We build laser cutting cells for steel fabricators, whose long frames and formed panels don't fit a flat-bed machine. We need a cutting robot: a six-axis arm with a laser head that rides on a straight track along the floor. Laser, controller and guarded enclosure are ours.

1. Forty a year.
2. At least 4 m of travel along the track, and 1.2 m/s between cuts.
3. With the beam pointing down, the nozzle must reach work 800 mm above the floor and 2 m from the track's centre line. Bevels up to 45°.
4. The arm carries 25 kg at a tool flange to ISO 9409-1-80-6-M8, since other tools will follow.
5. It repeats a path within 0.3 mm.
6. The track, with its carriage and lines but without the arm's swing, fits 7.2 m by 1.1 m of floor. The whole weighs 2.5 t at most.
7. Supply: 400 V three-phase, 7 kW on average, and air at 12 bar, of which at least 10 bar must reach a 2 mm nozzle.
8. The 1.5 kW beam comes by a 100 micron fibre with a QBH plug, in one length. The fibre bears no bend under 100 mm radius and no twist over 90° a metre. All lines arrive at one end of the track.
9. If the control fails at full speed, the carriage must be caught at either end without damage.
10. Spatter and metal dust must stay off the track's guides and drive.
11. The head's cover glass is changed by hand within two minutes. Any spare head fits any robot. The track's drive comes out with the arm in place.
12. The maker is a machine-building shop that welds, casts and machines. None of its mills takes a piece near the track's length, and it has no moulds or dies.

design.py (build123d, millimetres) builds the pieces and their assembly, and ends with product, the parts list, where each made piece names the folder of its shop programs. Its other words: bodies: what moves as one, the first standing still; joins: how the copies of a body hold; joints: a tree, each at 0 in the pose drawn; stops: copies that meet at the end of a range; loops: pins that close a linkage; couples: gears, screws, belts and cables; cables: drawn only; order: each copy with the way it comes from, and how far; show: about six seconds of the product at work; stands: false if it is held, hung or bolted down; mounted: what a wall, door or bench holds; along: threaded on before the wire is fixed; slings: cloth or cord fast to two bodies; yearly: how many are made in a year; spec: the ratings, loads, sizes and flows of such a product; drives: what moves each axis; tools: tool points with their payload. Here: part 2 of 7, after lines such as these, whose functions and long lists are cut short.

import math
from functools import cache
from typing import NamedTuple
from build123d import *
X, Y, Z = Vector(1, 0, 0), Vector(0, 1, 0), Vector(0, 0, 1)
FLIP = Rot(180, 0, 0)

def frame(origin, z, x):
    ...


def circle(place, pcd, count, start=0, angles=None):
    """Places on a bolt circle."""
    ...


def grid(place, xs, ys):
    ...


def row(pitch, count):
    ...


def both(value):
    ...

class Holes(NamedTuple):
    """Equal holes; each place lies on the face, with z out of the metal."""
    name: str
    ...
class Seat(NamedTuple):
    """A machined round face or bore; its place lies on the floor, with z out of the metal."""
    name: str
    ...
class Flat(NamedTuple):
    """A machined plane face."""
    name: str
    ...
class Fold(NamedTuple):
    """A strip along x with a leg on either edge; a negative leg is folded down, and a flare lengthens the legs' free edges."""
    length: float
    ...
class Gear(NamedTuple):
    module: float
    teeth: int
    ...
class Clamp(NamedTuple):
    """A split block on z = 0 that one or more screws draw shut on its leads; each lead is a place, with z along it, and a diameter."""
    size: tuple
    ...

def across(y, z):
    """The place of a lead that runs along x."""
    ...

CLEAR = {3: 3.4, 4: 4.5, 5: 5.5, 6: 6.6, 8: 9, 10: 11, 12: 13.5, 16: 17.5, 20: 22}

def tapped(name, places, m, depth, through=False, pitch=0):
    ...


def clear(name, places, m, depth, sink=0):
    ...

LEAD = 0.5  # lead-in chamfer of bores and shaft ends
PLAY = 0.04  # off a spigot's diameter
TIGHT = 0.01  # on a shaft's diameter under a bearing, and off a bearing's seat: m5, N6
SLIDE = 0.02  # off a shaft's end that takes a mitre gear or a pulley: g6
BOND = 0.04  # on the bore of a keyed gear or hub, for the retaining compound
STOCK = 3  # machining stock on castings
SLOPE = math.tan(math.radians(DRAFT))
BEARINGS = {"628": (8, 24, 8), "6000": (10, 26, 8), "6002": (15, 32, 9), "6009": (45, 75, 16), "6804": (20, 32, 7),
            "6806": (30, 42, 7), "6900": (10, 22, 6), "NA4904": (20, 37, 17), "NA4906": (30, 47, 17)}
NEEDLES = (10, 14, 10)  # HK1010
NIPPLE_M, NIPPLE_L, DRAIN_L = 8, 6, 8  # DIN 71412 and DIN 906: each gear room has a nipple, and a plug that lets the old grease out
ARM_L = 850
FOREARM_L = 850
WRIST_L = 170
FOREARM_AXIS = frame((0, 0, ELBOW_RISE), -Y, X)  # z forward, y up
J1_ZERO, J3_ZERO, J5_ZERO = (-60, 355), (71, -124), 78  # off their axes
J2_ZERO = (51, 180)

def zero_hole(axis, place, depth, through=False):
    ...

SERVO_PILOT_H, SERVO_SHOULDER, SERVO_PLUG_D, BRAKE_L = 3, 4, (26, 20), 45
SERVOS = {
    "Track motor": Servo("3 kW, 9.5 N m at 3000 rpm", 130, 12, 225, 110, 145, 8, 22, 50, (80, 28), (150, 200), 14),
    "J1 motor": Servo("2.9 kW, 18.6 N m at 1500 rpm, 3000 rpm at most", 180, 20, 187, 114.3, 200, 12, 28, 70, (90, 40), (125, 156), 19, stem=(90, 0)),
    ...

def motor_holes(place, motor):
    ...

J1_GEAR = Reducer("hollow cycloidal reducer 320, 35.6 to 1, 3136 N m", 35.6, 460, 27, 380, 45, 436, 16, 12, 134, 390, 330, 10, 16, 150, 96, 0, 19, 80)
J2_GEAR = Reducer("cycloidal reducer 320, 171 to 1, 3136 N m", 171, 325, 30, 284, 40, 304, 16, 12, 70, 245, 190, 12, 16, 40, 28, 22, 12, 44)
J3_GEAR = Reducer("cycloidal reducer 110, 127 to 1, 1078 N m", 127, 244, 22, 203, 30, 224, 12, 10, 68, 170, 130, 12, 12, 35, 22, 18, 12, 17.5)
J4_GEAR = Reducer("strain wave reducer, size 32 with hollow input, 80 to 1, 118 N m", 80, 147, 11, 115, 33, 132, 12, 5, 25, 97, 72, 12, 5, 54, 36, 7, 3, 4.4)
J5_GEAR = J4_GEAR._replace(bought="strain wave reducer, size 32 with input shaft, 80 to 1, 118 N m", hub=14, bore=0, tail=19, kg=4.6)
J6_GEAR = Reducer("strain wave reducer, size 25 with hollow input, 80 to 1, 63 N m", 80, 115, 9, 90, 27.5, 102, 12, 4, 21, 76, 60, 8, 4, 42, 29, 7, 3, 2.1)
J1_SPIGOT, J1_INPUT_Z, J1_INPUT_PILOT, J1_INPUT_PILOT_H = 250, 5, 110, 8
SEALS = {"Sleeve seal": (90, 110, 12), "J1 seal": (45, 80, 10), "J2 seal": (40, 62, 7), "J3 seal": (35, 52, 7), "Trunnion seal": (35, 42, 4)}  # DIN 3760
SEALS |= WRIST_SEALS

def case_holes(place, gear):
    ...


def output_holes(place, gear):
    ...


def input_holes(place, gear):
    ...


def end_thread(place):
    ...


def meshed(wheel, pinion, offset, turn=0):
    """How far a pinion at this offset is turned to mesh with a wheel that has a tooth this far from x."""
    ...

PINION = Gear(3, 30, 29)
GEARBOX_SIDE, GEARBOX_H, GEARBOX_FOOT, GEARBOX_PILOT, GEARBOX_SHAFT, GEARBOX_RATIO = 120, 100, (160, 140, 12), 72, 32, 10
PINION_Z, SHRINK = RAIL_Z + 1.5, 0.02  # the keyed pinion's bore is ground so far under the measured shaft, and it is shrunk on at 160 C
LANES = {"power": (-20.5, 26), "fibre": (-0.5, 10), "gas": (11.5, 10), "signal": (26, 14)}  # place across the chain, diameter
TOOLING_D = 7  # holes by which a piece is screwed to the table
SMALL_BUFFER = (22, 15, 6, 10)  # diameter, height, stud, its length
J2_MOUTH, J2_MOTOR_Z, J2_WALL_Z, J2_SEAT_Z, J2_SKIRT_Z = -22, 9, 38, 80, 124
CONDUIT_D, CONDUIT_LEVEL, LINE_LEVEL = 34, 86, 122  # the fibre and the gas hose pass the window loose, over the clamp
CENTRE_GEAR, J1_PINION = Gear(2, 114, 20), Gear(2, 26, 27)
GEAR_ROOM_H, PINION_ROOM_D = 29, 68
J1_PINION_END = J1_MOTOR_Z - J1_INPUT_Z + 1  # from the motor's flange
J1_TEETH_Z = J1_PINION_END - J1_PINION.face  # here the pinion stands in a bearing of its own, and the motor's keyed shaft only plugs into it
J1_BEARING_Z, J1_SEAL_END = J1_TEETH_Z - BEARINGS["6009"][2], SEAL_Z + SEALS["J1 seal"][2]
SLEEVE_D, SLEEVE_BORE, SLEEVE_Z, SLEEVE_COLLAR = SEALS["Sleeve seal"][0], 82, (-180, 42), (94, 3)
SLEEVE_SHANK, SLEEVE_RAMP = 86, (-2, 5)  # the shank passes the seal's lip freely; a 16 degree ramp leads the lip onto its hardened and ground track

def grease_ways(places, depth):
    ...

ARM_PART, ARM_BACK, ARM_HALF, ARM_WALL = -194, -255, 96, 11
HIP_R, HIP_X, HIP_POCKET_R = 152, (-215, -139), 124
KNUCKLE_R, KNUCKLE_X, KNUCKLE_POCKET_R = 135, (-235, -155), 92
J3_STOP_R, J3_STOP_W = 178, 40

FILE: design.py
ARM_STOPS = ((Rot(-10, 0, 0) * Pos(-66, 0, 240), 36, 46), (Pos(-48, 0, ARM_L - J3_STOP_R), 40, J3_STOP_W))  # the lugs of J2 and J3: tip, size along and across the arm
ARM_RIB, ARM_RIB_X = (0, 635, 10, 54), -174  # under the J3 lug
HIP = frame((-J2_SEAT_Z - J2_GEAR.out_z, 0, 0), -X, Y)
J3_SEAT_Z = 92
KNUCKLE = frame((-J3_SEAT_Z - J3_GEAR.out_z, 0, ARM_L), -X, Y)
HIP_GRIP, KNUCKLE_GRIP = 44, 34
GUARD, GUARD_Z = Fold(620, 180, (41, 41), 2, 4, 40), 425
GUARD_PLACE = frame((ARM_BACK - 42, 0, GUARD_Z), X, Z)
GUARD_HOLES = [clear("screw holes", grid(FLIP, both(270), both(64)), 6, GUARD.t)]
GUARD_BOSS_D = 26
TRIM_D, TRIM_L, GUARD_BEND = 12, 36, GUARD.radius + GUARD.t  # a bead on the edge that the conduit rides over when the forearm is down
TRIM = GUARD_PLACE * frame(((GUARD.length + GUARD.flare) / 2, (GUARD.width - GUARD.t) / 2, (GUARD.legs[1] + GUARD_BEND) / 2), (GUARD.flare, 0, GUARD.legs[1] - GUARD_BEND), Y)
CLIP = (26, 62, 39)
CONDUIT_CLAMP = Clamp(CLIP, [(across(0, CLIP[2] / 2), CONDUIT_D)], ([0], both(24)), 5, 28)
CONDUIT_GUIDE = CONDUIT_CLAMP._replace(play=2)  # on the hose arm, where the conduit slides
# The head's three lines run outside the conduit, in two guides on the guard that let them slide and turn
LINES = {"fibre": LANES["fibre"][1], "gas": LANES["gas"][1], "sensor": 6}  # diameters
GUIDE_LANES, GUIDE_Y = {"fibre": (8, 11), "gas": (-8, 11), "sensor": (0, 22)}, 46  # across a guide, and over its foot
LINE_GUIDE = Clamp((20, 56, 30), [(across(*at), LINES[lane]) for lane, at in GUIDE_LANES.items()], ([0], both(21)), 5, 27, play=3)
ARM_GUIDES = [frame((GUARD_PLACE.position.X, GUIDE_Y, z), -X, Z) for z in (600, 250)]
GUARD_HOLES.append(clear("guide screws", [p for guide in ARM_GUIDES for p in grid(GUARD_PLACE.inverse() * guide, *LINE_GUIDE.screws)], 5, GUARD.t))
CONDUIT_X = ARM_BACK - CLIP[2] / 2
ARM_CLIPS = [frame((ARM_BACK, 0, z), -X, Z) for z in (150, 400)]
ARM_BUFFERS = [tip * frame((0, s * width / 2, 0), (SLOPE, s, 0), Z) * Pos(0, -18 * s, 0) for tip, _, width in ARM_STOPS for s in both(1)]
HIP_PILOT = 7  # beyond it the hip is faced back, 5 clear of the reducer's case
ARM_SEATS = [Seat("hip face", HIP * FLIP * Pos(0, 0, HIP_PILOT), J2_GEAR.body + 8, HIP_X[1] - HIP.position.X - HIP_PILOT),
             Seat("J2 pilot", HIP * FLIP, J2_GEAR.out_d, HIP_PILOT, 0, HIP_PILOT), Seat("J3 pilot", KNUCKLE * FLIP, J3_GEAR.out_d, 5, 0, 5),
             Seat("J2 screw face", HIP * Pos(0, 0, HIP_GRIP), J2_GEAR.out_pcd + 34, 2), Seat("J3 screw face", KNUCKLE * Pos(0, 0, KNUCKLE_GRIP), J3_GEAR.out_pcd + 30, 2)]
ARM_HOLES = [clear("J2 screws", output_holes(HIP * Pos(0, 0, HIP_GRIP), J2_GEAR), J2_GEAR.out_screw, HIP_GRIP),
             clear("J3 screws", output_holes(KNUCKLE * Pos(0, 0, KNUCKLE_GRIP), J3_GEAR), J3_GEAR.out_screw, KNUCKLE_GRIP),
             tapped("guard screws", [GUARD_PLACE * p * Pos(0, 0, -GUARD.t) for p in GUARD_HOLES[0].places], 6, 11),
             tapped("clamp screws", [p for c in ARM_CLIPS for p in grid(c, *CONDUIT_CLAMP.screws)], 5, ARM_WALL, True),
             tapped("buffer studs", ARM_BUFFERS, SMALL_BUFFER[2], 12),
             zero_hole("J2", frame((HIP_X[1], *J2_ZERO), X, Y), ARM_WALL + 2, True),
             zero_hole("J3", Pos(0, 0, ARM_L) * frame((KNUCKLE_X[1], *J3_ZERO), X, Y), 12)]
ARM_TOOLING = [Holes("tooling holes", [frame((span[1], s * y, z), X, Y) for s in both(1)], TOOLING_D, span[1] - span[0], through=True)
               for span, y, z in ((HIP_X, 106, 120), (KNUCKLE_X, 110, ARM_L + 25))]

# ---------------------------------------------------------------- Elbow housing, about J3
ELBOW_PART = -75
J3_AXIS = frame((0, 0, 0), -X, Y)
J3_MOUTH, J3_MOTOR_Z, J3_WALL_Z, J3_SKIRT_Z = 12, 38, 60, 150
J3_CUP_R, J3_RIM_R, J3_BARREL_R, J3_STEP_Z, J3_SKIRT_D = 120, 136, 152, 52, 252
J3_MOTOR, J3_SEAT = J3_AXIS * Pos(0, 0, J3_MOTOR_Z), J3_AXIS * Pos(0, 0, J3_SEAT_Z)
CASE_X, CASE_Z, CASE_REAR, CASE_FRONT, CASE_WALL, MOTOR_WALL = (-125, 110), (132, 402), 10, 160, 12, 19
CASE_ROWS = ((CASE_REAR - 7, 0, (16, 16, 30, 14)), (98, 0, (16, 16, 40, 14)), (CASE_FRONT + 7, 30, (100, 60, 45, 40)))  # forward of J3, fall of the top, corner radii
CASE_ROOM = ((CASE_REAR + MOTOR_WALL, 0, (30, 40, 30, 14)), (98, 0, (30, 40, 30, 14)), (CASE_FRONT - 30, 16, (55, 45, 35, 20)))
NECK, NECK_X, SUMP_R = [(-128, 60), (-20, 60), (-20, 150), (-138, 150)], (CASE_X[0] + 4, -J3_MOUTH - 10), 138
SUMP = [(-116, 70), (-32, 70), (-32, 175), (-124, 175)]  # the grease sump in the neck
CREST, CREST_X = [(-164, 320), (-148, 320), (-148, 424, 5), (-128, 424, 5), (-128, 438, 5), (-164, 438, 6)], (-78, 84)
J3_LUG, J3_LUG_X = [(-110, 125), (-150, 138, 10), (-200, 138, 6), (-200, 165, 6), (-110, 165)], (-112, ELBOW_PART)
J3_RANGE, OVERRUN = (-85, 95), 3
J3_WEDGE, J3_WEDGE_X = [(0, -128), (0, -192, 3), (16, -192, 6), (66, -128)], (-84, -52)  # a stop on the barrel, as it would lie under the axis
J3_WEDGE_LEAD = OVERRUN + math.degrees(math.atan((J3_STOP_W / 2 + SMALL_BUFFER[1]) / J3_STOP_R))
# The wrist's gears are finish-hobbed in pre-hardened steel, so no quench warps them, and run at 12.6 m/s at most in a bath of fluid grease, NLGI 00.
WRIST_GEARS = {  # wheel, pinion, the motor's bearing from the forearm axis, where the wheel begins
    4: (Gear(1.5, 40, 12), Gear(1.5, 42, 14), 64, 80), 5: (Gear(1.5, 51, 12), Gear(1.5, 49, 14), 159, 52), 6: (Gear(1.5, 36, 12), Gear(1.5, 56, 14), -37.5, 34)}
J4_IDLER, J4_IDLER_Z = Gear(1.5, 28, 2 * BEARINGS["6000"][2]), 78  # it bridges to the far J4 motor


def polar(reach, bearing):
    return reach * math.cos(math.radians(bearing)), reach * math.sin(math.radians(bearing))


def wrist_motor_offset(axis):
    wheel, pinion, bearing, _ = WRIST_GEARS[axis]
    return polar(wheel.pitch_r + 2 * J4_IDLER.pitch_r * (axis == 4) + pinion.pitch_r, bearing)


IDLER_OFFSET = polar(WRIST_GEARS[4][0].pitch_r + J4_IDLER.pitch_r, WRIST_GEARS[4][2])
IDLER_POST, IDLER_TURN = Pos(*IDLER_OFFSET, J4_IDLER_Z), meshed(WRIST_GEARS[4][0], J4_IDLER, IDLER_OFFSET)


def pinion_turn(axis):
    wheel, pinion, *_ = WRIST_GEARS[axis]
    return meshed(J4_IDLER, pinion, IDLER_OFFSET, IDLER_TURN) if axis == 4 else meshed(wheel, pinion, wrist_motor_offset(axis), 180 * (axis == 5))


WRIST_MOTORS = {axis: Pos(*wrist_motor_offset(axis), CASE_REAR) * Rot(0, 0, 180) for axis in WRIST_GEARS}
WRIST_PINIONS = {axis: Pos(*wrist_motor_offset(axis), CASE_REAR) * Rot(0, 0, pinion_turn(axis)) for axis in WRIST_GEARS}
PILOT_DEPTHS = {4: MOTOR_WALL + 1, 5: MOTOR_WALL + 1, 6: 42}  # the last also clears the J6 pinion
FOREARM_PILOT, FOREARM_PLAY, FOREARM_PCD, FOREARM_SCREWS = 150, 0.12, 192, 8
FOREARM_SEAT = Pos(0, 0, CASE_FRONT)
SIDE_PAD, SIDE_PAD_X = (-38, 255, 44, 150), 125
SOCKET_PLATE = Fold(176, 210, (-132, 0), 4, 4)  # its leg lies under the wrist motors
SOCKET_PLATE_PLACE = frame((SIDE_PAD_X, 28, 230), X, Y)
SOCKET_PLATE_HOLES = [clear("screw holes", grid(Pos(-66, 25, SOCKET_PLATE.t), [0], row(58, 3)), 5, SOCKET_PLATE.t),
                      tapped("sockets", grid(Pos(-30, 0, SOCKET_PLATE.t), [0], both(24)), 20, SOCKET_PLATE.t, True, 1.5)]
SOCKET_GUARD, SOCKET_GUARD_T, SOCKET_GUARD_PLACE = (156, 28), 10, frame((-6, 0, SOCKET_PLATE.t), X, Y)  # a rib on the plate, behind the sockets
TOOL_SOCKET = (30, 24, 12)  # diameter, length outside and inside
CANOPY, CANOPY_X = Fold(200, 70, (26, 200), 2, 2), 140
CANOPY_PLACE = frame((CANOPY_X + CANOPY.t, 12, 372), -X, -Y)
CANOPY_HOLES = [clear("screw holes", grid(FLIP, (42, 78), [0]), 6, CANOPY.t)]
CANOPY_PAD = (-48, 372, 62, 26)
HOSE_FENDER = [(62, 405, 20), (0, 402, 20), (-46, 352, 6), (-26, 336, 6), (12, 372, 8), (30, 372, 8)]  # it keeps the conduit's loop from swinging out
HOSE_ARM, HOSE_ARM_T = [(62, 238, 8), *HOSE_FENDER, (30, 282, 10), (-256, 276, 10), (-256, 200, 20), (-208, 126, 6), (-155, 163, 6), (-196, 238, 6)], 10
HOSE_PAD, SPACER = (-62, 260, 76, 28), (20, 10, 158)  # the plate stands off the housing on two tubes: diameter, bore, length
HOSE_ARM_X = CONDUIT_X - CLIP[2] / 2
HOSE_PAD_X = HOSE_ARM_X + SPACER[2]
HOSE_ARM_PLACE = frame((HOSE_ARM_X - HOSE_ARM_T, 0, 0), X, Y)
HOSE_CLIP = frame((HOSE_ARM_X, -194, 160), X, Y) * Rot(0, 0, 122)
# From the head to the elbow the three lines lie in a sleeve of ball-jointed links, which twists freely and stops at its least radius.
# As the wrist winds the sleeve round it, a retractor on the hose arm pays it out, and draws it back with an even pull
DRESS_D, DRESS_R, DRESS_AXIS, DRESS_SUNK = 28, 110, 17, 12  # the sleeve, bore 23; its height in a clamp, and how far it goes into the head's
DRESS_LANES = {"fibre": (6, DRESS_AXIS), "gas": (-6, DRESS_AXIS), "sensor": (0, DRESS_AXIS + 8)}
DRESS_CLAMP = Clamp((20, 56, 2 * DRESS_AXIS), [(across(0, DRESS_AXIS), DRESS_D)], ([0], both(21)), 5, 27)
HEAD_CLAMP = DRESS_CLAMP._replace(leads=[(across(*at), LINES[lane]) for lane, at in DRESS_LANES.items()])
RETRACTOR = frame((HOSE_ARM_X - HOSE_ARM_T, 0, 310), -X, -Y)  # the middle of its rail, with x forward
RETRACTOR_STROKE, RETRACTOR_PLAY, RETRACTOR_ENDS, RETRACTOR_EYE = 500, 0.2, (30, 20), (48, 32, 4)  # lengths of spring case and eye; the eye's outside, bore and rounding
RETRACTOR_WEB, RETRACTOR_HEAD = (20, 15), (30, 5)  # width and height, in the rail's section
RETRACTOR_SLIDE, RETRACTOR_TOP = (50, DRESS_CLAMP.size[1], 20), 31
RETRACTOR_FEET, RETRACTOR_FOOT, RETRACTOR_DROP = (-20, 215), (50, 70, 5), 53  # places along the rail, size, and how far under it their screws lie
RETRACTOR_SPAN, SLIDE_HOME = RETRACTOR_STROKE + RETRACTOR_SLIDE[0], RETRACTOR * Pos(-RETRACTOR_STROKE / 2, 0, 0)
SLIDE_CLAMP = SLIDE_HOME * Pos(0, 0, RETRACTOR_TOP)
RETRACTOR_HOLES = [clear("screw holes", [p for x in RETRACTOR_FEET for p in grid(Pos(x, -RETRACTOR_DROP, RETRACTOR_FOOT[2]), both(15), [0])], 5, RETRACTOR_FOOT[2])]
SLIDE_THREADS = [tapped("clamp screws", grid(Pos(0, 0, RETRACTOR_TOP), *DRESS_CLAMP.screws), DRESS_CLAMP.m, RETRACTOR_SLIDE[2], True)]
HOSE_ARM_HOLES = [clear("screw holes", grid(Pos(*HOSE_PAD[:2], 0) * FLIP, both(24), [0]), 8, HOSE_ARM_T),
                  tapped("clamp screws", grid(HOSE_ARM_PLACE.inverse() * HOSE_CLIP, *CONDUIT_CLAMP.screws), 5, HOSE_ARM_T, True),
                  tapped("retractor screws", [HOSE_ARM_PLACE.inverse() * RETRACTOR * p * Pos(0, 0, -RETRACTOR_FOOT[2]) for p in RETRACTOR_HOLES[0].places], 5, HOSE_ARM_T, True)]
END_CLIP = frame((104, 70, 407), Z, Y)
CANOPY_HOLES.append(clear("clamp screws", grid(CANOPY_PLACE.inverse() * END_CLIP, *CONDUIT_CLAMP.screws), 5, CANOPY.t))
ELBOW_EARTH = frame((-80, -CASE_REAR, 360), Y, Z)  # on the motors' face
J3_PORTS = circle(J3_MOTOR * Pos(0, 0, -STOCK) * FLIP, 192, 2, -90)
CASE_PORTS = [frame((CASE_X[0], -60, 340), -X, Y), frame((NECK_X[0], -108, 117), -X, Y), frame((CASE_X[0], -85, 345), -X, Y)]  # nipple, drain, breather
ELBOW_SEATS = [
    Seat("J3 motor face", J3_MOTOR * FLIP, 176, STOCK),
    Seat("J3 motor pilot", J3_MOTOR * Pos(0, 0, 4) * FLIP, SERVOS["J3 motor"].pilot, 4, 0, 4),
    Seat("J3 skirt", J3_SEAT * Pos(0, 0, STOCK), J3_SKIRT_D, J3_SKIRT_Z - J3_SEAT_Z - STOCK, J3_SKIRT_D - 2 * STOCK),
    Seat("J3 reducer face", J3_SEAT, J3_SKIRT_D, STOCK, J3_GEAR.body - 2 * STOCK),
    Seat("J3 reducer bore", J3_AXIS * Pos(0, 0, J3_WALL_Z), J3_GEAR.body, J3_SEAT_Z - J3_WALL_Z, J3_GEAR.body - 2 * STOCK, J3_SEAT_Z - J3_WALL_Z),
    Seat("J3 seal bore", J3_MOTOR * Pos(0, 0, 3), SEALS["J3 seal"][1], J3_WALL_Z - J3_MOTOR_Z - 3, 0, J3_WALL_Z - J3_MOTOR_Z - 3),
    Seat("forearm face", FOREARM_AXIS * FOREARM_SEAT, 226, 8, FOREARM_PILOT - 2 * STOCK),
    Seat("forearm pilot", FOREARM_AXIS * FOREARM_SEAT * Pos(0, 0, -32), FOREARM_PILOT, 32, FOREARM_PILOT - 2 * STOCK, 32),
    Flat("motor face", FOREARM_AXIS * Pos(-7, 29, CASE_REAR) * FLIP, 240, 250, 8),
    *[Seat(f"J{axis} motor pilot", FOREARM_AXIS * WRIST_MOTORS[axis] * Pos(0, 0, depth) * FLIP, SERVOS["Wrist motor"].pilot, depth, 0, depth)
      for axis, depth in PILOT_DEPTHS.items()]]
ELBOW_HOLES = [
    tapped("J3 motor screws", motor_holes(J3_MOTOR, "J3 motor"), 8, 15),
    tapped("J3 reducer screws", case_holes(J3_SEAT, J3_GEAR), J3_GEAR.screw, 21),
    tapped("forearm screws", circle(FOREARM_AXIS * FOREARM_SEAT, FOREARM_PCD, FOREARM_SCREWS, 22.5), 10, 21),
    tapped("wrist motor screws", [p for m in WRIST_MOTORS.values() for p in motor_holes(FOREARM_AXIS * m, "Wrist motor")], 6, 12),
    tapped("socket plate screws", [SOCKET_PLATE_PLACE * p * Pos(0, 0, -SOCKET_PLATE.t) for p in SOCKET_PLATE_HOLES[0].places], 5, 11),
    tapped("canopy screws", [CANOPY_PLACE * p * Pos(0, 0, -CANOPY.t) for p in CANOPY_HOLES[0].places], 6, 11),
    tapped("hose arm screws", [HOSE_ARM_PLACE * p * Pos(0, 0, -HOSE_ARM_T - SPACER[2]) for p in HOSE_ARM_HOLES[0].places], 8, 14),
    tapped("earth screw", [ELBOW_EARTH], 5, 8),
    zero_hole("J3", J3_AXIS * Pos(J3_ZERO[0], -J3_ZERO[1], J3_SKIRT_Z), J3_SKIRT_Z - J3_STEP_Z, True),
    tapped("gear case ports", CASE_PORTS, NIPPLE_M, CASE_WALL + 2, True, 1), *grease_ways(J3_PORTS, J3_WALL_Z - J3_MOTOR_Z + STOCK)]
ELBOW_TOOLING = [Holes("tooling holes", circle(J3_AXIS * Pos(0, 0, J3_SKIRT_Z), 286, 0, angles=(0, 120, 180)), TOOLING_D + 2, J3_SKIRT_Z - J3_STEP_Z, through=True),
                 Holes("tooling holes", [frame((J3_LUG_X[0], -182, 152), -X, Y)], TOOLING_D, J3_LUG_X[1] - J3_LUG_X[0], through=True),
                 Holes("tooling holes", [frame((x, CREST[0][0] - 1, 412), -Y, X) for x in (-60, -20, 25, 65)], TOOLING_D, 18, through=True)]

# ---------------------------------------------------------------- Forearm and its nested shafts, z forward from J3
J4_SEAT_Z = 560
J4_SEAT = Pos(0, 0, J4_SEAT_Z)
FOREARM_FLANGE_R, FOREARM_FLANGE_T, SCREW_FACE_R, COLLAR_R = 112, 18, 86, 77.5
FLANGE_FRONT = CASE_FRONT + FOREARM_FLANGE_T
FOREARM_SKIN = [(SCREW_FACE_R, FLANGE_FRONT), (SCREW_FACE_R - 3, FLANGE_FRONT + 5), (76, FLANGE_FRONT + 10, 8),
                (73, 212, 30), (59, 256), (56, 259), (50, 440, 100), (54, 486), (58, 489), (COLLAR_R, 528, 8)]  # a step marks each end of the tube
FOREARM_ROOM = [(18, 106), (18, 149, 3), (22, 155, 3), (22, 168, 5), (58, 170, 8), (62, 212, 20), (47, 258, 100),
                (41, 440, 100), (44, 480, 30), (54.5, 520, 5), (54.5, J4_SEAT_Z + 8)]
# Each tube is located at its front end alone, J4's by its reducer and J5's by a ball bearing; behind, it floats in a needle bearing on the dry side of its seal.
BOSS_Z, BEARING_BOSS_R, J4_BEARING_Z, J5_BEARING_Z = 116, 33, 128, 88
J4_SEAL_END, J5_SEAL_END = BOSS_Z + SEALS["J4 seal"][2], WRIST_GEARS[4][3] + SEALS["J5 seal"][2]
J4_SHOULDER, J5_SHOULDER = J4_BEARING_Z + BEARINGS["NA4906"][2], J5_BEARING_Z + BEARINGS["NA4904"][2]
J4_BEARING_SEAT, J5_BEARING_SEAT, FLOAT_ROOM = BEARINGS["NA4906"][1] - 3 * TIGHT, BEARINGS["NA4904"][1] - 2 * TIGHT, (40, 3)  # P7, which stays tight in warm aluminium, and N6
FOREARM_DRAIN = frame((0, -75, 200), -Y, X)  # the hollow's lowest place, where a worn seal tells
POST_SHANK, POST_BOSS = (16, 30), (32, 60, 15)  # of the J4 idler's post; its boss in the hollow: width, height, corner radius
FOREARM_PAD, PAD_TOP = (0, 440, 24, 38), 55  # behind the collar
FOREARM_PROFILE = [  # what turning leaves of the casting
    (SEALS["J4 seal"][1] / 2, BOSS_Z, -LEAD), (BEARING_BOSS_R, BOSS_Z, -LEAD),
    (BEARING_BOSS_R, CASE_FRONT - 8), (FOREARM_PILOT / 2 - FOREARM_PLAY / 2, CASE_FRONT - 8, -LEAD),
    (FOREARM_PILOT / 2 - FOREARM_PLAY / 2, CASE_FRONT), (FOREARM_FLANGE_R, CASE_FRONT, -1),
    (FOREARM_FLANGE_R, FLANGE_FRONT), (SCREW_FACE_R, FLANGE_FRONT), (SCREW_FACE_R, J4_SEAT_Z),
    (J4_GEAR.body / 2, J4_SEAT_Z, -LEAD), (J4_GEAR.body / 2, J4_SEAT_Z - J4_GEAR.depth - 2),
    (15, J4_SEAT_Z - J4_GEAR.depth - 2), (15, J4_SHOULDER + FLOAT_ROOM[1]), (FLOAT_ROOM[0] / 2, J4_SHOULDER + FLOAT_ROOM[1]),
    (FLOAT_ROOM[0] / 2, J4_SHOULDER), (J4_BEARING_SEAT / 2, J4_SHOULDER), (J4_BEARING_SEAT / 2, J4_SEAL_END, -LEAD), (SEALS["J4 seal"][1] / 2, J4_SEAL_END)]
FOREARM_HOLES = [clear("flange screws", circle(Pos(0, 0, FLANGE_FRONT), FOREARM_PCD, FOREARM_SCREWS, 22.5), 10, FOREARM_FLANGE_T),
                 tapped("reducer screws", case_holes(J4_SEAT, J4_GEAR), J4_GEAR.screw, 11),
                 Holes("idler post", [Pos(*IDLER_OFFSET, CASE_FRONT - 8) * FLIP], POST_SHANK[0], POST_SHANK[1] + 2, through=True, reamed=True),
                 zero_hole("J4", frame((0, COLLAR_R, J4_SEAT_Z - 15), Y, X), 8),
                 tapped("drain", [FOREARM_DRAIN], NIPPLE_M, 16, True, 1)]
POST_ROOT = CASE_FRONT - 8 - J4_IDLER_Z
IDLER_POST_PROFILE = [(0, LEAD), (5 + TIGHT / 2, LEAD, -LEAD), (5 + TIGHT / 2, J4_IDLER.face), (7, J4_IDLER.face), (7, J4_IDLER.face + 3), (12, J4_IDLER.face + 8),
                      (12, POST_ROOT), (POST_SHANK[0] / 2 + 2 * TIGHT, POST_ROOT), (POST_SHANK[0] / 2 + 2 * TIGHT, POST_ROOT + POST_SHANK[1], -1), (0, POST_ROOT + POST_SHANK[1])]
IDLER_POST_HOLES = end_thread(Pos(0, 0, LEAD) * FLIP)
J4_IDLER_BORE = BEARINGS["6000"][1] - TIGHT

J4_IDLER_PROFILE = [(J4_IDLER_BORE / 2, 0, -LEAD), (J4_IDLER.tip_r, 0, -LEAD), (J4_IDLER.tip_r, J4_IDLER.face, -LEAD), (J4_IDLER_BORE / 2, J4_IDLER.face, -LEAD)]

BELT_SPAN, BELT_W, PULLEY_TEETH, BELT_PITCH, BELT_TEETH = 120, 15, 20, 5, 69  # 5GT, 420 N allowed against 340 N at J5's peak
BELT_BACK, BELT_LAND, BELT_TOOTH, PULLEY_GROOVE = 1.2, 0.6, ((1.6, 0), (1.1, 1.5), (0.5, 1.9)), (3.3, 2.2)
PULLEY_R = PULLEY_TEETH * BELT_PITCH / (2 * math.pi)
PULLEY_L, PULLEY_FLANGE, PULLEY_NOSE, PULLEY_GRIP, PULLEY_RECESS = 20, (36, 1), (13.6, 1), 13.5, 17
BELT_MIDDLE, PULLEY_KEY = (PULLEY_L + PULLEY_NOSE[1]) / 2, (PULLEY_GRIP - LEAD) / 2  # over the belt room's floor
# A roller presses on each belt's back. Its eccentric is turned with a pin, which takes up 1.5 mm of belt either way, and is locked by its screw
ROLLER, BELT_LEAN = (15, 30, 17), math.radians(17.2)  # bore, outside, width; of the belt on either side of it
ECCENTRIC_THROW, ECCENTRIC_GRIP, ECCENTRIC_COLLAR = 2.5, 10, (18, BELT_MIDDLE - ROLLER[2] / 2)
ROLLER_R, ECCENTRIC_L = ROLLER[1] / 2 + BELT_BACK, ECCENTRIC_COLLAR[1] + ROLLER[2]
ROLLER_Y = (PULLEY_R + ROLLER_R) / math.cos(BELT_LEAN) - BELT_SPAN / 2 * math.tan(BELT_LEAN)
TENSIONER = Pos(-BELT_SPAN / 2, ROLLER_Y, 0)
ECCENTRIC_PROFILE = [(0, 0), (ECCENTRIC_COLLAR[0] / 2, 0, -0.3), (ECCENTRIC_COLLAR[0] / 2, ECCENTRIC_COLLAR[1]), ((ROLLER[0] - BOND) / 2, ECCENTRIC_COLLAR[1]),
                     ((ROLLER[0] - BOND) / 2, ECCENTRIC_L, -0.3), (0, ECCENTRIC_L)]
ECCENTRIC_HOLES = [clear("screw hole", [Pos(ECCENTRIC_THROW, 0, ECCENTRIC_GRIP)], 4, ECCENTRIC_GRIP, ECCENTRIC_L - ECCENTRIC_GRIP),
                   Holes("pin hole", [Pos(-4.5, 0, ECCENTRIC_L)], 3, 6)]
APEX_Z = FOREARM_L - BELT_SPAN  # where the cross shafts meet the forearm axis


class Mitre(NamedTuple):
    """A bevel gear about its cone's apex."""
    gear: Gear
    bore: float
    hub_d: float
    back: float
    key: float
    screw: float
    shim: tuple  # outside and thickness; the thrust seats the gear on it, and it is picked to 0.05 from the gauged distance of its seat to the apex


BIG_MITRE, SMALL_MITRE = Mitre(Gear(1.5, 30, 8), 20, 30, 37, 30, 32, (23.5, 1)), Mitre(Gear(1.25, 20, 5), 8, 18, 21.5, 15.5, 18, (12, 0.5))
MITRE_SEAT = SMALL_MITRE.back + SMALL_MITRE.shim[1]
BIG_BEARING_Z = BIG_MITRE.back + BIG_MITRE.shim[1]  # from the apex
BIG_BEARING_SEAT, SMALL_BEARING_SEAT, TRUNNION_SEAT = (BEARINGS[name][1] - TIGHT for name in ("6804", "6900", "6806"))
SMALL_BEARING_W, J5_BEARING_W = BEARINGS["6900"][2], BEARINGS["6000"][2]
HUB_Z = J4_SEAT_Z - J4_GEAR.depth - J4_GEAR.tail  # the J4 reducer's input face
HUB_T, HUB_L = 6, 26
WHEEL_HUBS = {4: (52, 47, 30, "NA4904"), 5: (34, 24, 20, "628"), 6: (22, 16, 8, "")}  # diameter, length, bore, the bearing that it holds
J4_TRACK, J5_TRACK, J4_TRACK_START = SEALS["J4 seal"][0], SEALS["J5 seal"][0], 30  # hardened and plunge-ground: on the J4 wheel's hub, from here on, and on the J5 tube
PINION_HUB_D, PINION_ENDS = 30, {4: 83, 5: 55, 6: 55}  # from the motor's flange
SHAFT_CAP = (28, 4)  # a screw in the motor's shaft draws it on the pinion, and the pinion on the shaft's shoulder
SHAFT_CAP_PROFILE = [(CLEAR[6] / 2, 0), (SHAFT_CAP[0] / 2, 0, -0.3), (SHAFT_CAP[0] / 2, SHAFT_CAP[1], -LEAD), (CLEAR[6] / 2, SHAFT_CAP[1])]
ROTOR_THREADS = {"Wrist motor": [tapped("end screw", [Pos(0, 0, SERVOS["Wrist motor"].reach)], 6, 16, True)]}  # DIN 332
SEALING_CAP, CAP_OVERSIZE = (36, 8, 1.2), 0.2  # DIN 443, set with compound: it shuts the J1 pinion, so that no grease passes along the keyway to the motor
J1_PINION_HUB = (5, 68, SEALING_CAP[0])  # from the motor's flange: where its bore begins and ends; the relief beyond


def tube_profile(z0, z1, od, bore, seat, rear, front):
    """A tube with a seat turned on each end, up to these heights."""
    r = seat / 2 + TIGHT / 2
    return [(bore / 2, z0), (r, z0, -LEAD), (r, rear), (od / 2, rear), (od / 2, front), (r, front), (r, z1, -LEAD), (bore / 2, z1)]


def wheel_profile(axis):
    wheel, (hub, length, shaft, bearing) = WRIST_GEARS[axis][0], WHEEL_HUBS[axis]
    bore = shaft + BOND
    outside = [(wheel.tip_r, 0, -LEAD), (wheel.tip_r, wheel.face, -LEAD), (hub / 2, wheel.face), (hub / 2, length, -LEAD), (bore / 2, length, -LEAD)]
    if not bearing:
        return [(bore / 2, 0, -LEAD), *outside]
    if axis == 4:  # it holds the J5 tube's seal and bearing, and its hub runs in the forearm's seal
        (_, seal_od, seal_w), floor = SEALS["J5 seal"], J5_SHOULDER - WRIST_GEARS[4][3]
        return [(seal_od / 2, 0, -LEAD), *outside[:3], (hub / 2, J4_TRACK_START, -LEAD), (J4_TRACK / 2, J4_TRACK_START), (J4_TRACK / 2, length - SEAL_LEAD[1]),
                (J4_TRACK / 2 - SEAL_LEAD[0], length), outside[-1], (bore / 2, floor), (J5_BEARING_SEAT / 2, floor), (J5_BEARING_SEAT / 2, seal_w, -LEAD), (seal_od / 2, seal_w)]
    _, od, width = BEARINGS[bearing]
    return [((od - TIGHT) / 2, 0, -LEAD), *outside, (bore / 2, width), ((od - TIGHT) / 2, width)]


def pinion_profile(axis):
    _, pinion, _, start = WRIST_GEARS[axis]
    z, bore, hub, end = start - 1 - CASE_REAR, (SERVOS["Wrist motor"].shaft + SLIDE) / 2, PINION_HUB_D / 2, PINION_ENDS[axis]
    beyond = [(hub, z + pinion.face), (hub, end, -LEAD)] * (end > z + pinion.face)
    return [(bore, SERVO_SHOULDER, -LEAD), (hub, SERVO_SHOULDER, -LEAD), (hub, z), (pinion.tip_r, z, -LEAD), (pinion.tip_r, z + pinion.face, -LEAD), *beyond, (bore, end, -LEAD)]


J1_PINION_BORE, PINION_BORE = SERVOS["J1 motor"].shaft + SLIDE, GEARBOX_SHAFT - SHRINK
J1_SHANK, J1_JOURNAL, SEAL_LEAD = SEALS["J1 seal"][0], BEARINGS["6009"][0] + TIGHT, (1.8, 5)  # the seal goes on last, over a 20 degree lead-in
J1_PINION_PROFILE = [(J1_PINION_BORE / 2, J1_PINION_HUB[0], -LEAD), (J1_SHANK / 2 - SEAL_LEAD[0], J1_PINION_HUB[0]), (J1_SHANK / 2, J1_PINION_HUB[0] + SEAL_LEAD[1]),
                     (J1_SHANK / 2, J1_BEARING_Z), (J1_JOURNAL / 2, J1_BEARING_Z), (J1_JOURNAL / 2, J1_TEETH_Z), (J1_PINION.tip_r, J1_TEETH_Z, -1),
                     (J1_PINION.tip_r, J1_PINION_END, -LEAD), (J1_PINION_HUB[2] / 2, J1_PINION_END, -LEAD),
                     (J1_PINION_HUB[2] / 2, J1_PINION_HUB[1]), (J1_PINION_BORE / 2, J1_PINION_HUB[1])]
CENTRE_GEAR_PROFILE = [(J1_INPUT_PILOT / 2, 0, -LEAD), (CENTRE_GEAR.tip_r, 0, -LEAD), (CENTRE_GEAR.tip_r, CENTRE_GEAR.face, -LEAD),
                       (J1_INPUT_PILOT / 2, CENTRE_GEAR.face, -LEAD)]
CENTRE_GEAR_GRIP = 13
CENTRE_GEAR_HOLES = [clear("screw holes", input_holes(Pos(0, 0, CENTRE_GEAR_GRIP), J1_GEAR), 6, CENTRE_GEAR_GRIP, CENTRE_GEAR.face - CENTRE_GEAR_GRIP)]
CENTRE_GEAR_TOOLING = [Holes("tooling holes", circle(Pos(0, 0, CENTRE_GEAR.face), 180, 6), TOOLING_D, CENTRE_GEAR.face, through=True)]
PINION_PROFILE = [(PINION_BORE / 2, 0, -LEAD), (PINION.tip_r, 0, -LEAD), (PINION.tip_r, PINION.face, -LEAD), (PINION_BORE / 2, PINION.face, -LEAD)]
SLEEVE_SEAT, SLEEVE_COLLAR_Z = SLEEVE_D - 2 * BOND, GEAR_ROOM_H - SLEEVE_COLLAR[1]  # bonded into the turret; the centre gear's seal runs on it
SLEEVE_PROFILE = [(SLEEVE_BORE / 2, SLEEVE_Z[0], -LEAD), (SLEEVE_SHANK / 2, SLEEVE_Z[0], -LEAD), (SLEEVE_SHANK / 2, SLEEVE_RAMP[0]), (SLEEVE_D / 2, SLEEVE_RAMP[1]),
                  (SLEEVE_D / 2, SLEEVE_COLLAR_Z), (SLEEVE_COLLAR[0] / 2, SLEEVE_COLLAR_Z), (SLEEVE_COLLAR[0] / 2, GEAR_ROOM_H), (SLEEVE_SEAT / 2, GEAR_ROOM_H),
                  (SLEEVE_SEAT / 2, SLEEVE_Z[1], -LEAD), (SLEEVE_BORE / 2, SLEEVE_Z[1], -1)]
SEAT_R, END_R, BIG_END_R = 5 + TIGHT / 2, 5 - SLIDE / 2, 10 - SLIDE / 2  # of the thin shafts under a bearing, and of the ends
MITRE_R, RACE_R, REAR_R = (SMALL_MITRE.bore - SLIDE) / 2, (NEEDLES[0] - TIGHT / 2) / 2, (BEARINGS["628"][0] + 0.8 * TIGHT) / 2  # under a small mitre gear; the needles' race, h5; the J6 shaft's rear
J4_TUBE_PROFILE = tube_profile(J5_SHOULDER + 1, HUB_Z - 1, 32, 24, 30, J4_SHOULDER, HUB_Z - HUB_L)
J5_TUBE_D, J5_TUBE_BORE, J5_TUBE_Z, J5_JOURNAL, J5_FRONT_SHOULDER = 22, 13, (61, APEX_Z - 22.5), 20 + TIGHT, APEX_Z - BIG_BEARING_Z - BEARINGS["6804"][2]
NEEDLE_Z, NEEDLE_SEAT = APEX_Z - 35, NEEDLES[1] - 0.015  # N6, which rounds the drawn cup
J6_SEAL_END, J5_SEAL_LEAD = J5_TUBE_Z[0] + SEALS["J6 seal"][2], (0.7, 2)
J5_TUBE_PROFILE = [(J5_TUBE_BORE / 2, J6_SEAL_END), (SEALS["J6 seal"][1] / 2, J6_SEAL_END), (SEALS["J6 seal"][1] / 2, J5_TUBE_Z[0], -0.3),
                   (J5_TRACK / 2 - J5_SEAL_LEAD[0], J5_TUBE_Z[0]), (J5_TRACK / 2, J5_TUBE_Z[0] + J5_SEAL_LEAD[1]), (J5_TRACK / 2, J5_BEARING_Z),
                   (J5_JOURNAL / 2, J5_BEARING_Z), (J5_JOURNAL / 2, J5_SHOULDER), (J5_TUBE_D / 2, J5_SHOULDER), (J5_TUBE_D / 2, J5_FRONT_SHOULDER),
                   (J5_JOURNAL / 2, J5_FRONT_SHOULDER), (J5_JOURNAL / 2, APEX_Z - BIG_BEARING_Z), (BIG_END_R, APEX_Z - BIG_BEARING_Z), (BIG_END_R, J5_TUBE_Z[1], -LEAD),
                   (NEEDLE_SEAT / 2, J5_TUBE_Z[1], -0.3), (NEEDLE_SEAT / 2, NEEDLE_Z), (J5_TUBE_BORE / 2, NEEDLE_Z)]
BUSH_D, BUSH_BORE, BUSH_L, BUSH_Z = J5_TUBE_BORE - 0.1, 10.04, 16, 370  # glued into the J5 tube, it halves the J6 shaft's span: first critical speed 11000 rpm
BUSH_PROFILE = [(BUSH_BORE / 2, 0, -0.3), (BUSH_D / 2, 0, -0.3), (BUSH_D / 2, BUSH_L, -0.3), (BUSH_BORE / 2, BUSH_L, -0.3)]
J6_SHOULDERS = (WRIST_GEARS[5][3] + BEARINGS["628"][2], APEX_Z - MITRE_SEAT)
J6_SHAFT_PROFILE = [(0, WRIST_GEARS[6][3]), (REAR_R, WRIST_GEARS[6][3], -LEAD), (REAR_R, J6_SHOULDERS[0]), (RACE_R, J6_SHOULDERS[0], -0.3),
                    (RACE_R, J6_SHOULDERS[1]), (MITRE_R, J6_SHOULDERS[1]), (MITRE_R, APEX_Z - 9, -LEAD), (0, APEX_Z - 9)]
HUB_PROFILE = [((30 + BOND) / 2, -HUB_L, -LEAD), (18.5, -HUB_L, -LEAD), (18.5, -HUB_T), (30, -HUB_T, -LEAD),
               (30, 2, -LEAD), (J4_GEAR.hub / 2, 2, -LEAD), (J4_GEAR.hub / 2, 0), ((30 + BOND) / 2, 0)]
HUB_HOLES = [clear("screw holes", input_holes(Pos(0, 0, -HUB_T) * FLIP, J4_GEAR), 4, HUB_T)]

# ---------------------------------------------------------------- Wrist, z forward from J5
ADAPTER_Z, ADAPTER_R, NECK_BORE = J4_SEAT_Z + J4_GEAR.out_z, 74, 50
ADAPTER_T, ADAPTER_GRIP, ADAPTER_NOSE = 30, 18, APEX_Z - BIG_BEARING_Z - ADAPTER_Z
WRIST_PCD, WRIST_SCREW_ANGLES = 120, (0, 36, 72, 105, 142, 218, 255, 288, 324)
ADAPTER_PROFILE = [(J4_GEAR.body / 2 + 1.5, -7), (ADAPTER_R, -7, -1), (ADAPTER_R, ADAPTER_T, -3),
                   (NECK_BORE / 2 - PLAY / 2, ADAPTER_T), (NECK_BORE / 2 - PLAY / 2, ADAPTER_NOSE, -1),
                   (BIG_BEARING_SEAT / 2, ADAPTER_NOSE, -LEAD), (BIG_BEARING_SEAT / 2, ADAPTER_NOSE - 7), (13.5, ADAPTER_NOSE - 7), (13.5, 2),
                   (24, 2), (24, 0), (J4_GEAR.out_d / 2, 0), (J4_GEAR.out_d / 2, -2, -LEAD), (J4_GEAR.body / 2 + 1.5, -2)]
ADAPTER_HOLES = [clear("reducer screws", output_holes(Pos(0, 0, ADAPTER_GRIP), J4_GEAR), 5, ADAPTER_GRIP, ADAPTER_T - ADAPTER_GRIP),
                 tapped("wrist screws", circle(Pos(0, 0, ADAPTER_T), WRIST_PCD, 0, angles=WRIST_SCREW_ANGLES), 6, 14),
                 zero_hole("J4", frame((0, ADAPTER_R, 10), Y, X), 8)]
WRIST_REAR = ADAPTER_Z + ADAPTER_T - FOREARM_L
WRIST_FLANGE_R, WRIST_FLANGE_T, NECK_R, CROSS_R, CROSS_X = 70, 18, 38, 34, (-81, 34)
RING_R, RING_X, SWING_D, FORK_SWING_D = 84, (-37, -27), 170, 194
# Behind the ring a cradle wraps a third of the J5 reducer, and leads its moments into the cross boss: half its outline, and its span along J5
CRADLE, CRADLE_X = [(-BELT_SPAN, CROSS_R - 2), (-90, CROSS_R - 2, 8), (-80, 50, 30), polar(RING_R - 1, 120)], (-70, -31)
NEAR = frame((0, 0, 0), X, Z)  # along J5, toward the side arm; x forward
FAR = frame((0, 0, 0), -X, Z)
CROSS = Pos(0, 0, -BELT_SPAN)
J5_SEAT = NEAR * Pos(0, 0, RING_X[0] - J5_GEAR.flange)
CASE_SCREWS, SIDE_DOWEL, SMALL_DOWEL = (both(12), both(27)), Pos(-29.5, 0, 0), (4, 12)
WRIST_PORTS = [CROSS * frame((0, side * CROSS_R, 0), Y * side, X) for side in (1, -1)]
WRIST_BACK = Seat("flange back", Pos(0, 0, WRIST_REAR + WRIST_FLANGE_T), 2 * WRIST_FLANGE_R + 4, 5, 100)
WRIST_SEATS = [
    Seat("flange face", Pos(0, 0, WRIST_REAR) * FLIP, 2 * WRIST_FLANGE_R + 4, 6),
    Seat("neck bore", Pos(0, 0, -BELT_SPAN - 10) * FLIP, NECK_BORE, -BELT_SPAN - 10 - WRIST_REAR, NECK_BORE - 2 * STOCK, -BELT_SPAN - 10 - WRIST_REAR),
    Seat("side arm face", CROSS * NEAR * Pos(0, 0, CROSS_X[1]), 2 * CROSS_R + 6, 6),
    Seat("ring inner face", NEAR * Pos(0, 0, RING_X[1]), SWING_D, 5),
    Seat("bevel room", CROSS * NEAR * Pos(0, 0, -BIG_BEARING_Z), NECK_BORE, CROSS_X[1] + BIG_BEARING_Z, 0, CROSS_X[1] + BIG_BEARING_Z),
    Seat("inner bearing bore", CROSS * NEAR * Pos(0, 0, -BIG_BEARING_Z - 7), BIG_BEARING_SEAT, 7, 0, 7),
    Seat("collar room", CROSS * NEAR * Pos(0, 0, -BIG_BEARING_Z - 11), 27, 4),
    Seat("belt case face", CROSS * FAR * Pos(0, 0, -CROSS_X[0]), 2 * CROSS_R + 6, 6),
    Seat("ring outer face", FAR * Pos(0, 0, -RING_X[0]), J5_GEAR.od + 2, RING_X[0] - CRADLE_X[0] + STOCK),
    Seat("mastering face", FAR * Pos(0, J5_ZERO, -RING_X[0]), 20, 5),
    Seat("reducer bore", FAR * Pos(0, 0, -RING_X[1] - 1), J5_GEAR.body, 11, 0, 11),
    Seat("outer bearing bore", CROSS * FAR * Pos(0, 0, -CROSS_X[0] - J5_BEARING_W), BEARINGS["6000"][1] - TIGHT, J5_BEARING_W, 0, J5_BEARING_W)]
WRIST_HOLES = [
    Holes("shaft passage", [CROSS * FAR * Pos(0, 0, -CROSS_X[0])], 16, 34, through=True),
    clear("flange screws", circle(Pos(0, 0, WRIST_REAR) * FLIP, WRIST_PCD, 0, angles=WRIST_SCREW_ANGLES), 6, WRIST_FLANGE_T),
    tapped("side arm screws", grid(CROSS * NEAR * Pos(0, 0, CROSS_X[1]), *CASE_SCREWS), 4, 11),
    tapped("belt case screws", grid(CROSS * FAR * Pos(0, 0, -CROSS_X[0]), *CASE_SCREWS), 4, 10),
    tapped("reducer screws", case_holes(FAR * Pos(0, 0, -RING_X[0]), J5_GEAR), J5_GEAR.screw, RING_X[1] - RING_X[0], True),
    Holes("dowel", [CROSS * NEAR * SIDE_DOWEL * Pos(0, 0, CROSS_X[1])], SMALL_DOWEL[0], SMALL_DOWEL[1] / 2 + LEAD, reamed=True),
    zero_hole("J5", FAR * Pos(0, J5_ZERO, -RING_X[0]), RING_X[1] - RING_X[0], True),
    tapped("grease ports", WRIST_PORTS, NIPPLE_M, CROSS_R - NECK_BORE / 2 + 1, True, 1)]

SIDE_R, BELT_ROOM, BELT_COVER_T = (45, CROSS_R), 40, 3  # round J5 and round the cross shaft
SIDE_FLOOR, SIDE_TOP, SPIGOT_Z, SPIGOT_NOSE = 46, 67, 22, (17, 3)  # along J5
BELT_CASE_FLOOR, BELT_CASE_TOP = 87, 108
COVER_SCREWS = [*grid(Pos(), [18], both(31)), Pos(-BELT_SPAN - 27, 0, 0)]  # the cover is notched round the screws of the case under it


def roller_room(floor, top):
    return Seat("roller room", TENSIONER * Pos(ECCENTRIC_THROW, 0, floor), ROLLER[1] + 2 * ECCENTRIC_THROW + 3, top - floor)


def tray_holes(bottom, floor, top):
    return [clear("long screws", grid(Pos(-BELT_SPAN, 0, top), *CASE_SCREWS), 4, top - bottom),
            tapped("cover screws", [p * Pos(0, 0, top) for p in COVER_SCREWS], 4, 9),
            tapped("eccentric screw", [TENSIONER * Pos(ECCENTRIC_THROW, 0, floor)], 4, floor - bottom, True)]


SIDE_SEATS = [roller_room(SIDE_FLOOR, SIDE_TOP), Seat("bearing's way in", Pos(0, 0, SIDE_FLOOR), BELT_ROOM + 6, SIDE_TOP - SIDE_FLOOR),
              Seat("trunnion bearing bore", Pos(0, 0, CROSS_X[1] - 1), TRUNNION_SEAT, 13, 0, 13),
              Seat("outer bearing bore", Pos(-BELT_SPAN, 0, SIDE_FLOOR - SMALL_BEARING_W), SMALL_BEARING_SEAT, SMALL_BEARING_W, 0, SMALL_BEARING_W),
              Seat("inner bearing bore", Pos(-BELT_SPAN, 0, SPIGOT_Z + SMALL_BEARING_W) * FLIP, SMALL_BEARING_SEAT, SMALL_BEARING_W, 0, SMALL_BEARING_W)]
SIDE_HOLES = [*tray_holes(CROSS_X[1], SIDE_FLOOR, SIDE_TOP), Holes("shaft passage", [Pos(-BELT_SPAN, 0, SIDE_FLOOR)], 16, SIDE_FLOOR - SPIGOT_Z, through=True),
              Holes("dowel", [Pos(-BELT_SPAN, 0, CROSS_X[1]) * SIDE_DOWEL * FLIP], SMALL_DOWEL[0], SMALL_DOWEL[1] / 2 + LEAD, reamed=True)]
BELT_CASE_SEATS = [roller_room(BELT_CASE_FLOOR, BELT_CASE_TOP)]
BELT_CASE_HOLES = [*tray_holes(-CROSS_X[0], BELT_CASE_FLOOR, BELT_CASE_TOP),
                   Holes("shaft passages", grid(Pos(0, 0, BELT_CASE_FLOOR), (0, -BELT_SPAN), [0]), 16, BELT_CASE_FLOOR + CROSS_X[0], through=True)]
BELT_COVER_HOLES = [clear("screw holes", [p * Pos(0, 0, BELT_COVER_T) for p in COVER_SCREWS], 4, BELT_COVER_T)]


def pulley_end(bearing, width, floor):
    """A cross shaft from the shoulder of its outer bearing, whose face lies at this height, to its end over the belt room's floor."""
    end = floor + PULLEY_GRIP - LEAD
    return [(6.25, bearing - width), (SEAT_R, bearing - width), (SEAT_R, bearing), (END_R, bearing), (END_R, end, -LEAD), (0, end)]


J5_CROSS_PROFILE = [(0, 17), (BIG_END_R, 17, -LEAD), (BIG_END_R, BIG_BEARING_Z), (10 + TIGHT / 2, BIG_BEARING_Z), (10 + TIGHT / 2, BIG_BEARING_Z + 7),
                    (11.5, BIG_BEARING_Z + 7), (11.5, BIG_BEARING_Z + 9), (6.25, BIG_BEARING_Z + 9), *pulley_end(-CROSS_X[0], J5_BEARING_W, BELT_CASE_FLOOR)]
J6_CROSS_PROFILE = [(0, 9), (MITRE_R, 9, -LEAD), (MITRE_R, MITRE_SEAT), (SEAT_R, MITRE_SEAT, -0.3), (SEAT_R, SPIGOT_Z + SMALL_BEARING_W),
                    (6.25, SPIGOT_Z + SMALL_BEARING_W), *pulley_end(SIDE_FLOOR, SMALL_BEARING_W, SIDE_FLOOR)]
J5_CROSS_HOLES, J6_CROSS_HOLES = (end_thread(Pos(0, 0, profile[-1][1])) for profile in (J5_CROSS_PROFILE, J6_CROSS_PROFILE))

DRUM_X, TILT_RIM, TILT_R, TILT_FLOOR, TILT_BORE = (-25, 24), (82, -9), 70, -18, 90
NOSE_R, NOSE_Z, J6_SEAT_Z = 58, 74, 132
J6_SEAT = Pos(0, 0, J6_SEAT_Z)
LID_R, LID_T, LID_PCD, LID_GRIP = 60, 8, 104, 3.5
J5_OUTPUT_X = RING_X[0] - J5_GEAR.flange + J5_GEAR.out_z
STUB_Z, STUB_T, STUB_BEARING_Z = J6_SEAT_Z - J6_GEAR.depth - J6_GEAR.tail, 5, 48
TILT_SEATS = [
    Seat("lid face", NEAR * Pos(0, 0, DRUM_X[1]), SWING_D + 2, 36), Seat("side arm room", NEAR * Pos(0, 0, CROSS_X[1] - 1), FORK_SWING_D, 27),
    Seat("bevel room", NEAR * Pos(0, 0, TILT_FLOOR), TILT_BORE, DRUM_X[1] - TILT_FLOOR, 0, DRUM_X[1] - TILT_FLOOR),
    Seat("reducer side", FAR * Pos(0, 0, -DRUM_X[0]), FORK_SWING_D, 35), Seat("J5 pilot", FAR * Pos(0, 0, -J5_OUTPUT_X), J5_GEAR.out_d, 2, 0, 2),
    Seat("J6 face", J6_SEAT, 2 * NOSE_R + 4, 6),
    Seat("J6 reducer bore", J6_SEAT * Pos(0, 0, -J6_GEAR.depth - 1), J6_GEAR.body, J6_GEAR.depth + 1, J6_GEAR.body - 2 * STOCK - 20, J6_GEAR.depth + 1),
    Seat("stub room", Pos(0, 0, STUB_Z - STUB_T - 4), 44, J6_GEAR.tail + STUB_T + 3),
    Seat("bearing bore", Pos(0, 0, STUB_BEARING_Z), BEARINGS["6002"][1] - TIGHT, STUB_Z - STUB_T - 4 - STUB_BEARING_Z, 0, STUB_Z - STUB_T - 4 - STUB_BEARING_Z),
    Seat("bevel passage", Pos(0, 0, 40), 29, STUB_BEARING_Z - 40)]
TILT_PORT_X = 4  # the grease ways pass under two of the lid's screws
TILT_PORTS = [frame((TILT_PORT_X, side * TILT_R, 0), Y * side, X) for side in (1, -1)]
TILT_HOLES = [clear("J5 screws", output_holes(NEAR * Pos(0, 0, TILT_FLOOR), J5_GEAR), 5, TILT_FLOOR - J5_OUTPUT_X),
              tapped("lid screws", circle(NEAR * Pos(0, 0, DRUM_X[1]), LID_PCD, 6, 30), 4, 10),
              tapped("J6 reducer screws", case_holes(J6_SEAT, J6_GEAR), J6_GEAR.screw, 9),
              zero_hole("J5", FAR * Pos(0, J5_ZERO, -DRUM_X[0]), 8), zero_hole("J6", frame((-NOSE_R, 0, J6_SEAT_Z - 20), -X, Y), 8),
              *grease_ways(TILT_PORTS, TILT_R - TILT_BORE / 2 + 1)]
TILT_TOOLING = [Holes("tooling holes", circle(FAR * Pos(0, 0, -DRUM_X[0]), TILT_RIM[0] + TILT_R, 0, angles=(60, 140, 220, 300)),
                      5, TILT_RIM[1] - DRUM_X[0] + 4, through=True)]
NECK_D, TRUNNION_D, TRUNNION_Z = SEALS["Trunnion seal"][0], BEARINGS["6806"][0] + TIGHT, SIDE_FLOOR - BEARINGS["6806"][2]
LID_PROFILE = [(SMALL_BEARING_SEAT / 2, SPIGOT_Z, -LEAD), (TILT_BORE / 2 - PLAY / 2, SPIGOT_Z, -LEAD), (TILT_BORE / 2 - PLAY / 2, DRUM_X[1]),
               (LID_R, DRUM_X[1], -LEAD), (LID_R, DRUM_X[1] + LID_T, -1),
               (NECK_D / 2, DRUM_X[1] + LID_T), (NECK_D / 2, TRUNNION_Z - 3), (NECK_D / 2 - 1, TRUNNION_Z), (TRUNNION_D / 2, TRUNNION_Z),
               (TRUNNION_D / 2, SIDE_FLOOR, -LEAD), (SMALL_BEARING_SEAT / 2, SIDE_FLOOR, -LEAD), (SMALL_BEARING_SEAT / 2, SIDE_FLOOR - SMALL_BEARING_W),
               (8, SIDE_FLOOR - SMALL_BEARING_W), (8, SPIGOT_Z + SMALL_BEARING_W), (SMALL_BEARING_SEAT / 2, SPIGOT_Z + SMALL_BEARING_W)]
LID_HOLES = [clear("screw holes", circle(Pos(0, 0, DRUM_X[1] + LID_GRIP), LID_PCD, 6, 30), 4, LID_GRIP, LID_T - LID_GRIP)]
STUB_PROFILE = [(0, 9), (MITRE_R, 9, -LEAD), (MITRE_R, MITRE_SEAT), (7.5 + TIGHT / 2, MITRE_SEAT, -LEAD),
                (7.5 + TIGHT / 2, STUB_BEARING_Z + 9), (9.5, STUB_BEARING_Z + 9), (9.5, STUB_Z - STUB_T),
                (J6_GEAR.hub / 2, STUB_Z - STUB_T, -0.3), (J6_GEAR.hub / 2, STUB_Z), (J6_GEAR.bore / 2 - PLAY / 2, STUB_Z),
                (J6_GEAR.bore / 2 - PLAY / 2, STUB_Z + 3, -LEAD), (0, STUB_Z + 3)]
STUB_HOLES = [clear("screw holes", input_holes(Pos(0, 0, STUB_Z - STUB_T) * FLIP, J6_GEAR), 3, STUB_T)]
SHAFT_KEYS = {  # the seat's diameter and the middle of each keyway, which faces x
    "J4 tube": ((30, 117), (30, HUB_Z - 14)), "J5 tube": ((20, 68.5), (20, APEX_Z - BIG_MITRE.key)), "J6 shaft": ((8, 42), (8, APEX_Z - SMALL_MITRE.key)),
    "J5 cross shaft": ((20, BIG_MITRE.key), (10, BELT_CASE_FLOOR + PULLEY_KEY)),
    "J6 cross shaft": ((8, SMALL_MITRE.key), (10, SIDE_FLOOR + PULLEY_KEY)), "J6 stub": ((8, SMALL_MITRE.key),)}

# Tool flange to ISO 9409-1-80-6-M8
TOOL_R, TOOL_PCD, TOOL_PILOT, TOOL_DOWEL, TOOL_GRIP = 50, 80, 50, 8, 10
TOOL_Z = J6_SEAT_Z + J6_GEAR.out_z
TOOL_T = WRIST_L - TOOL_Z
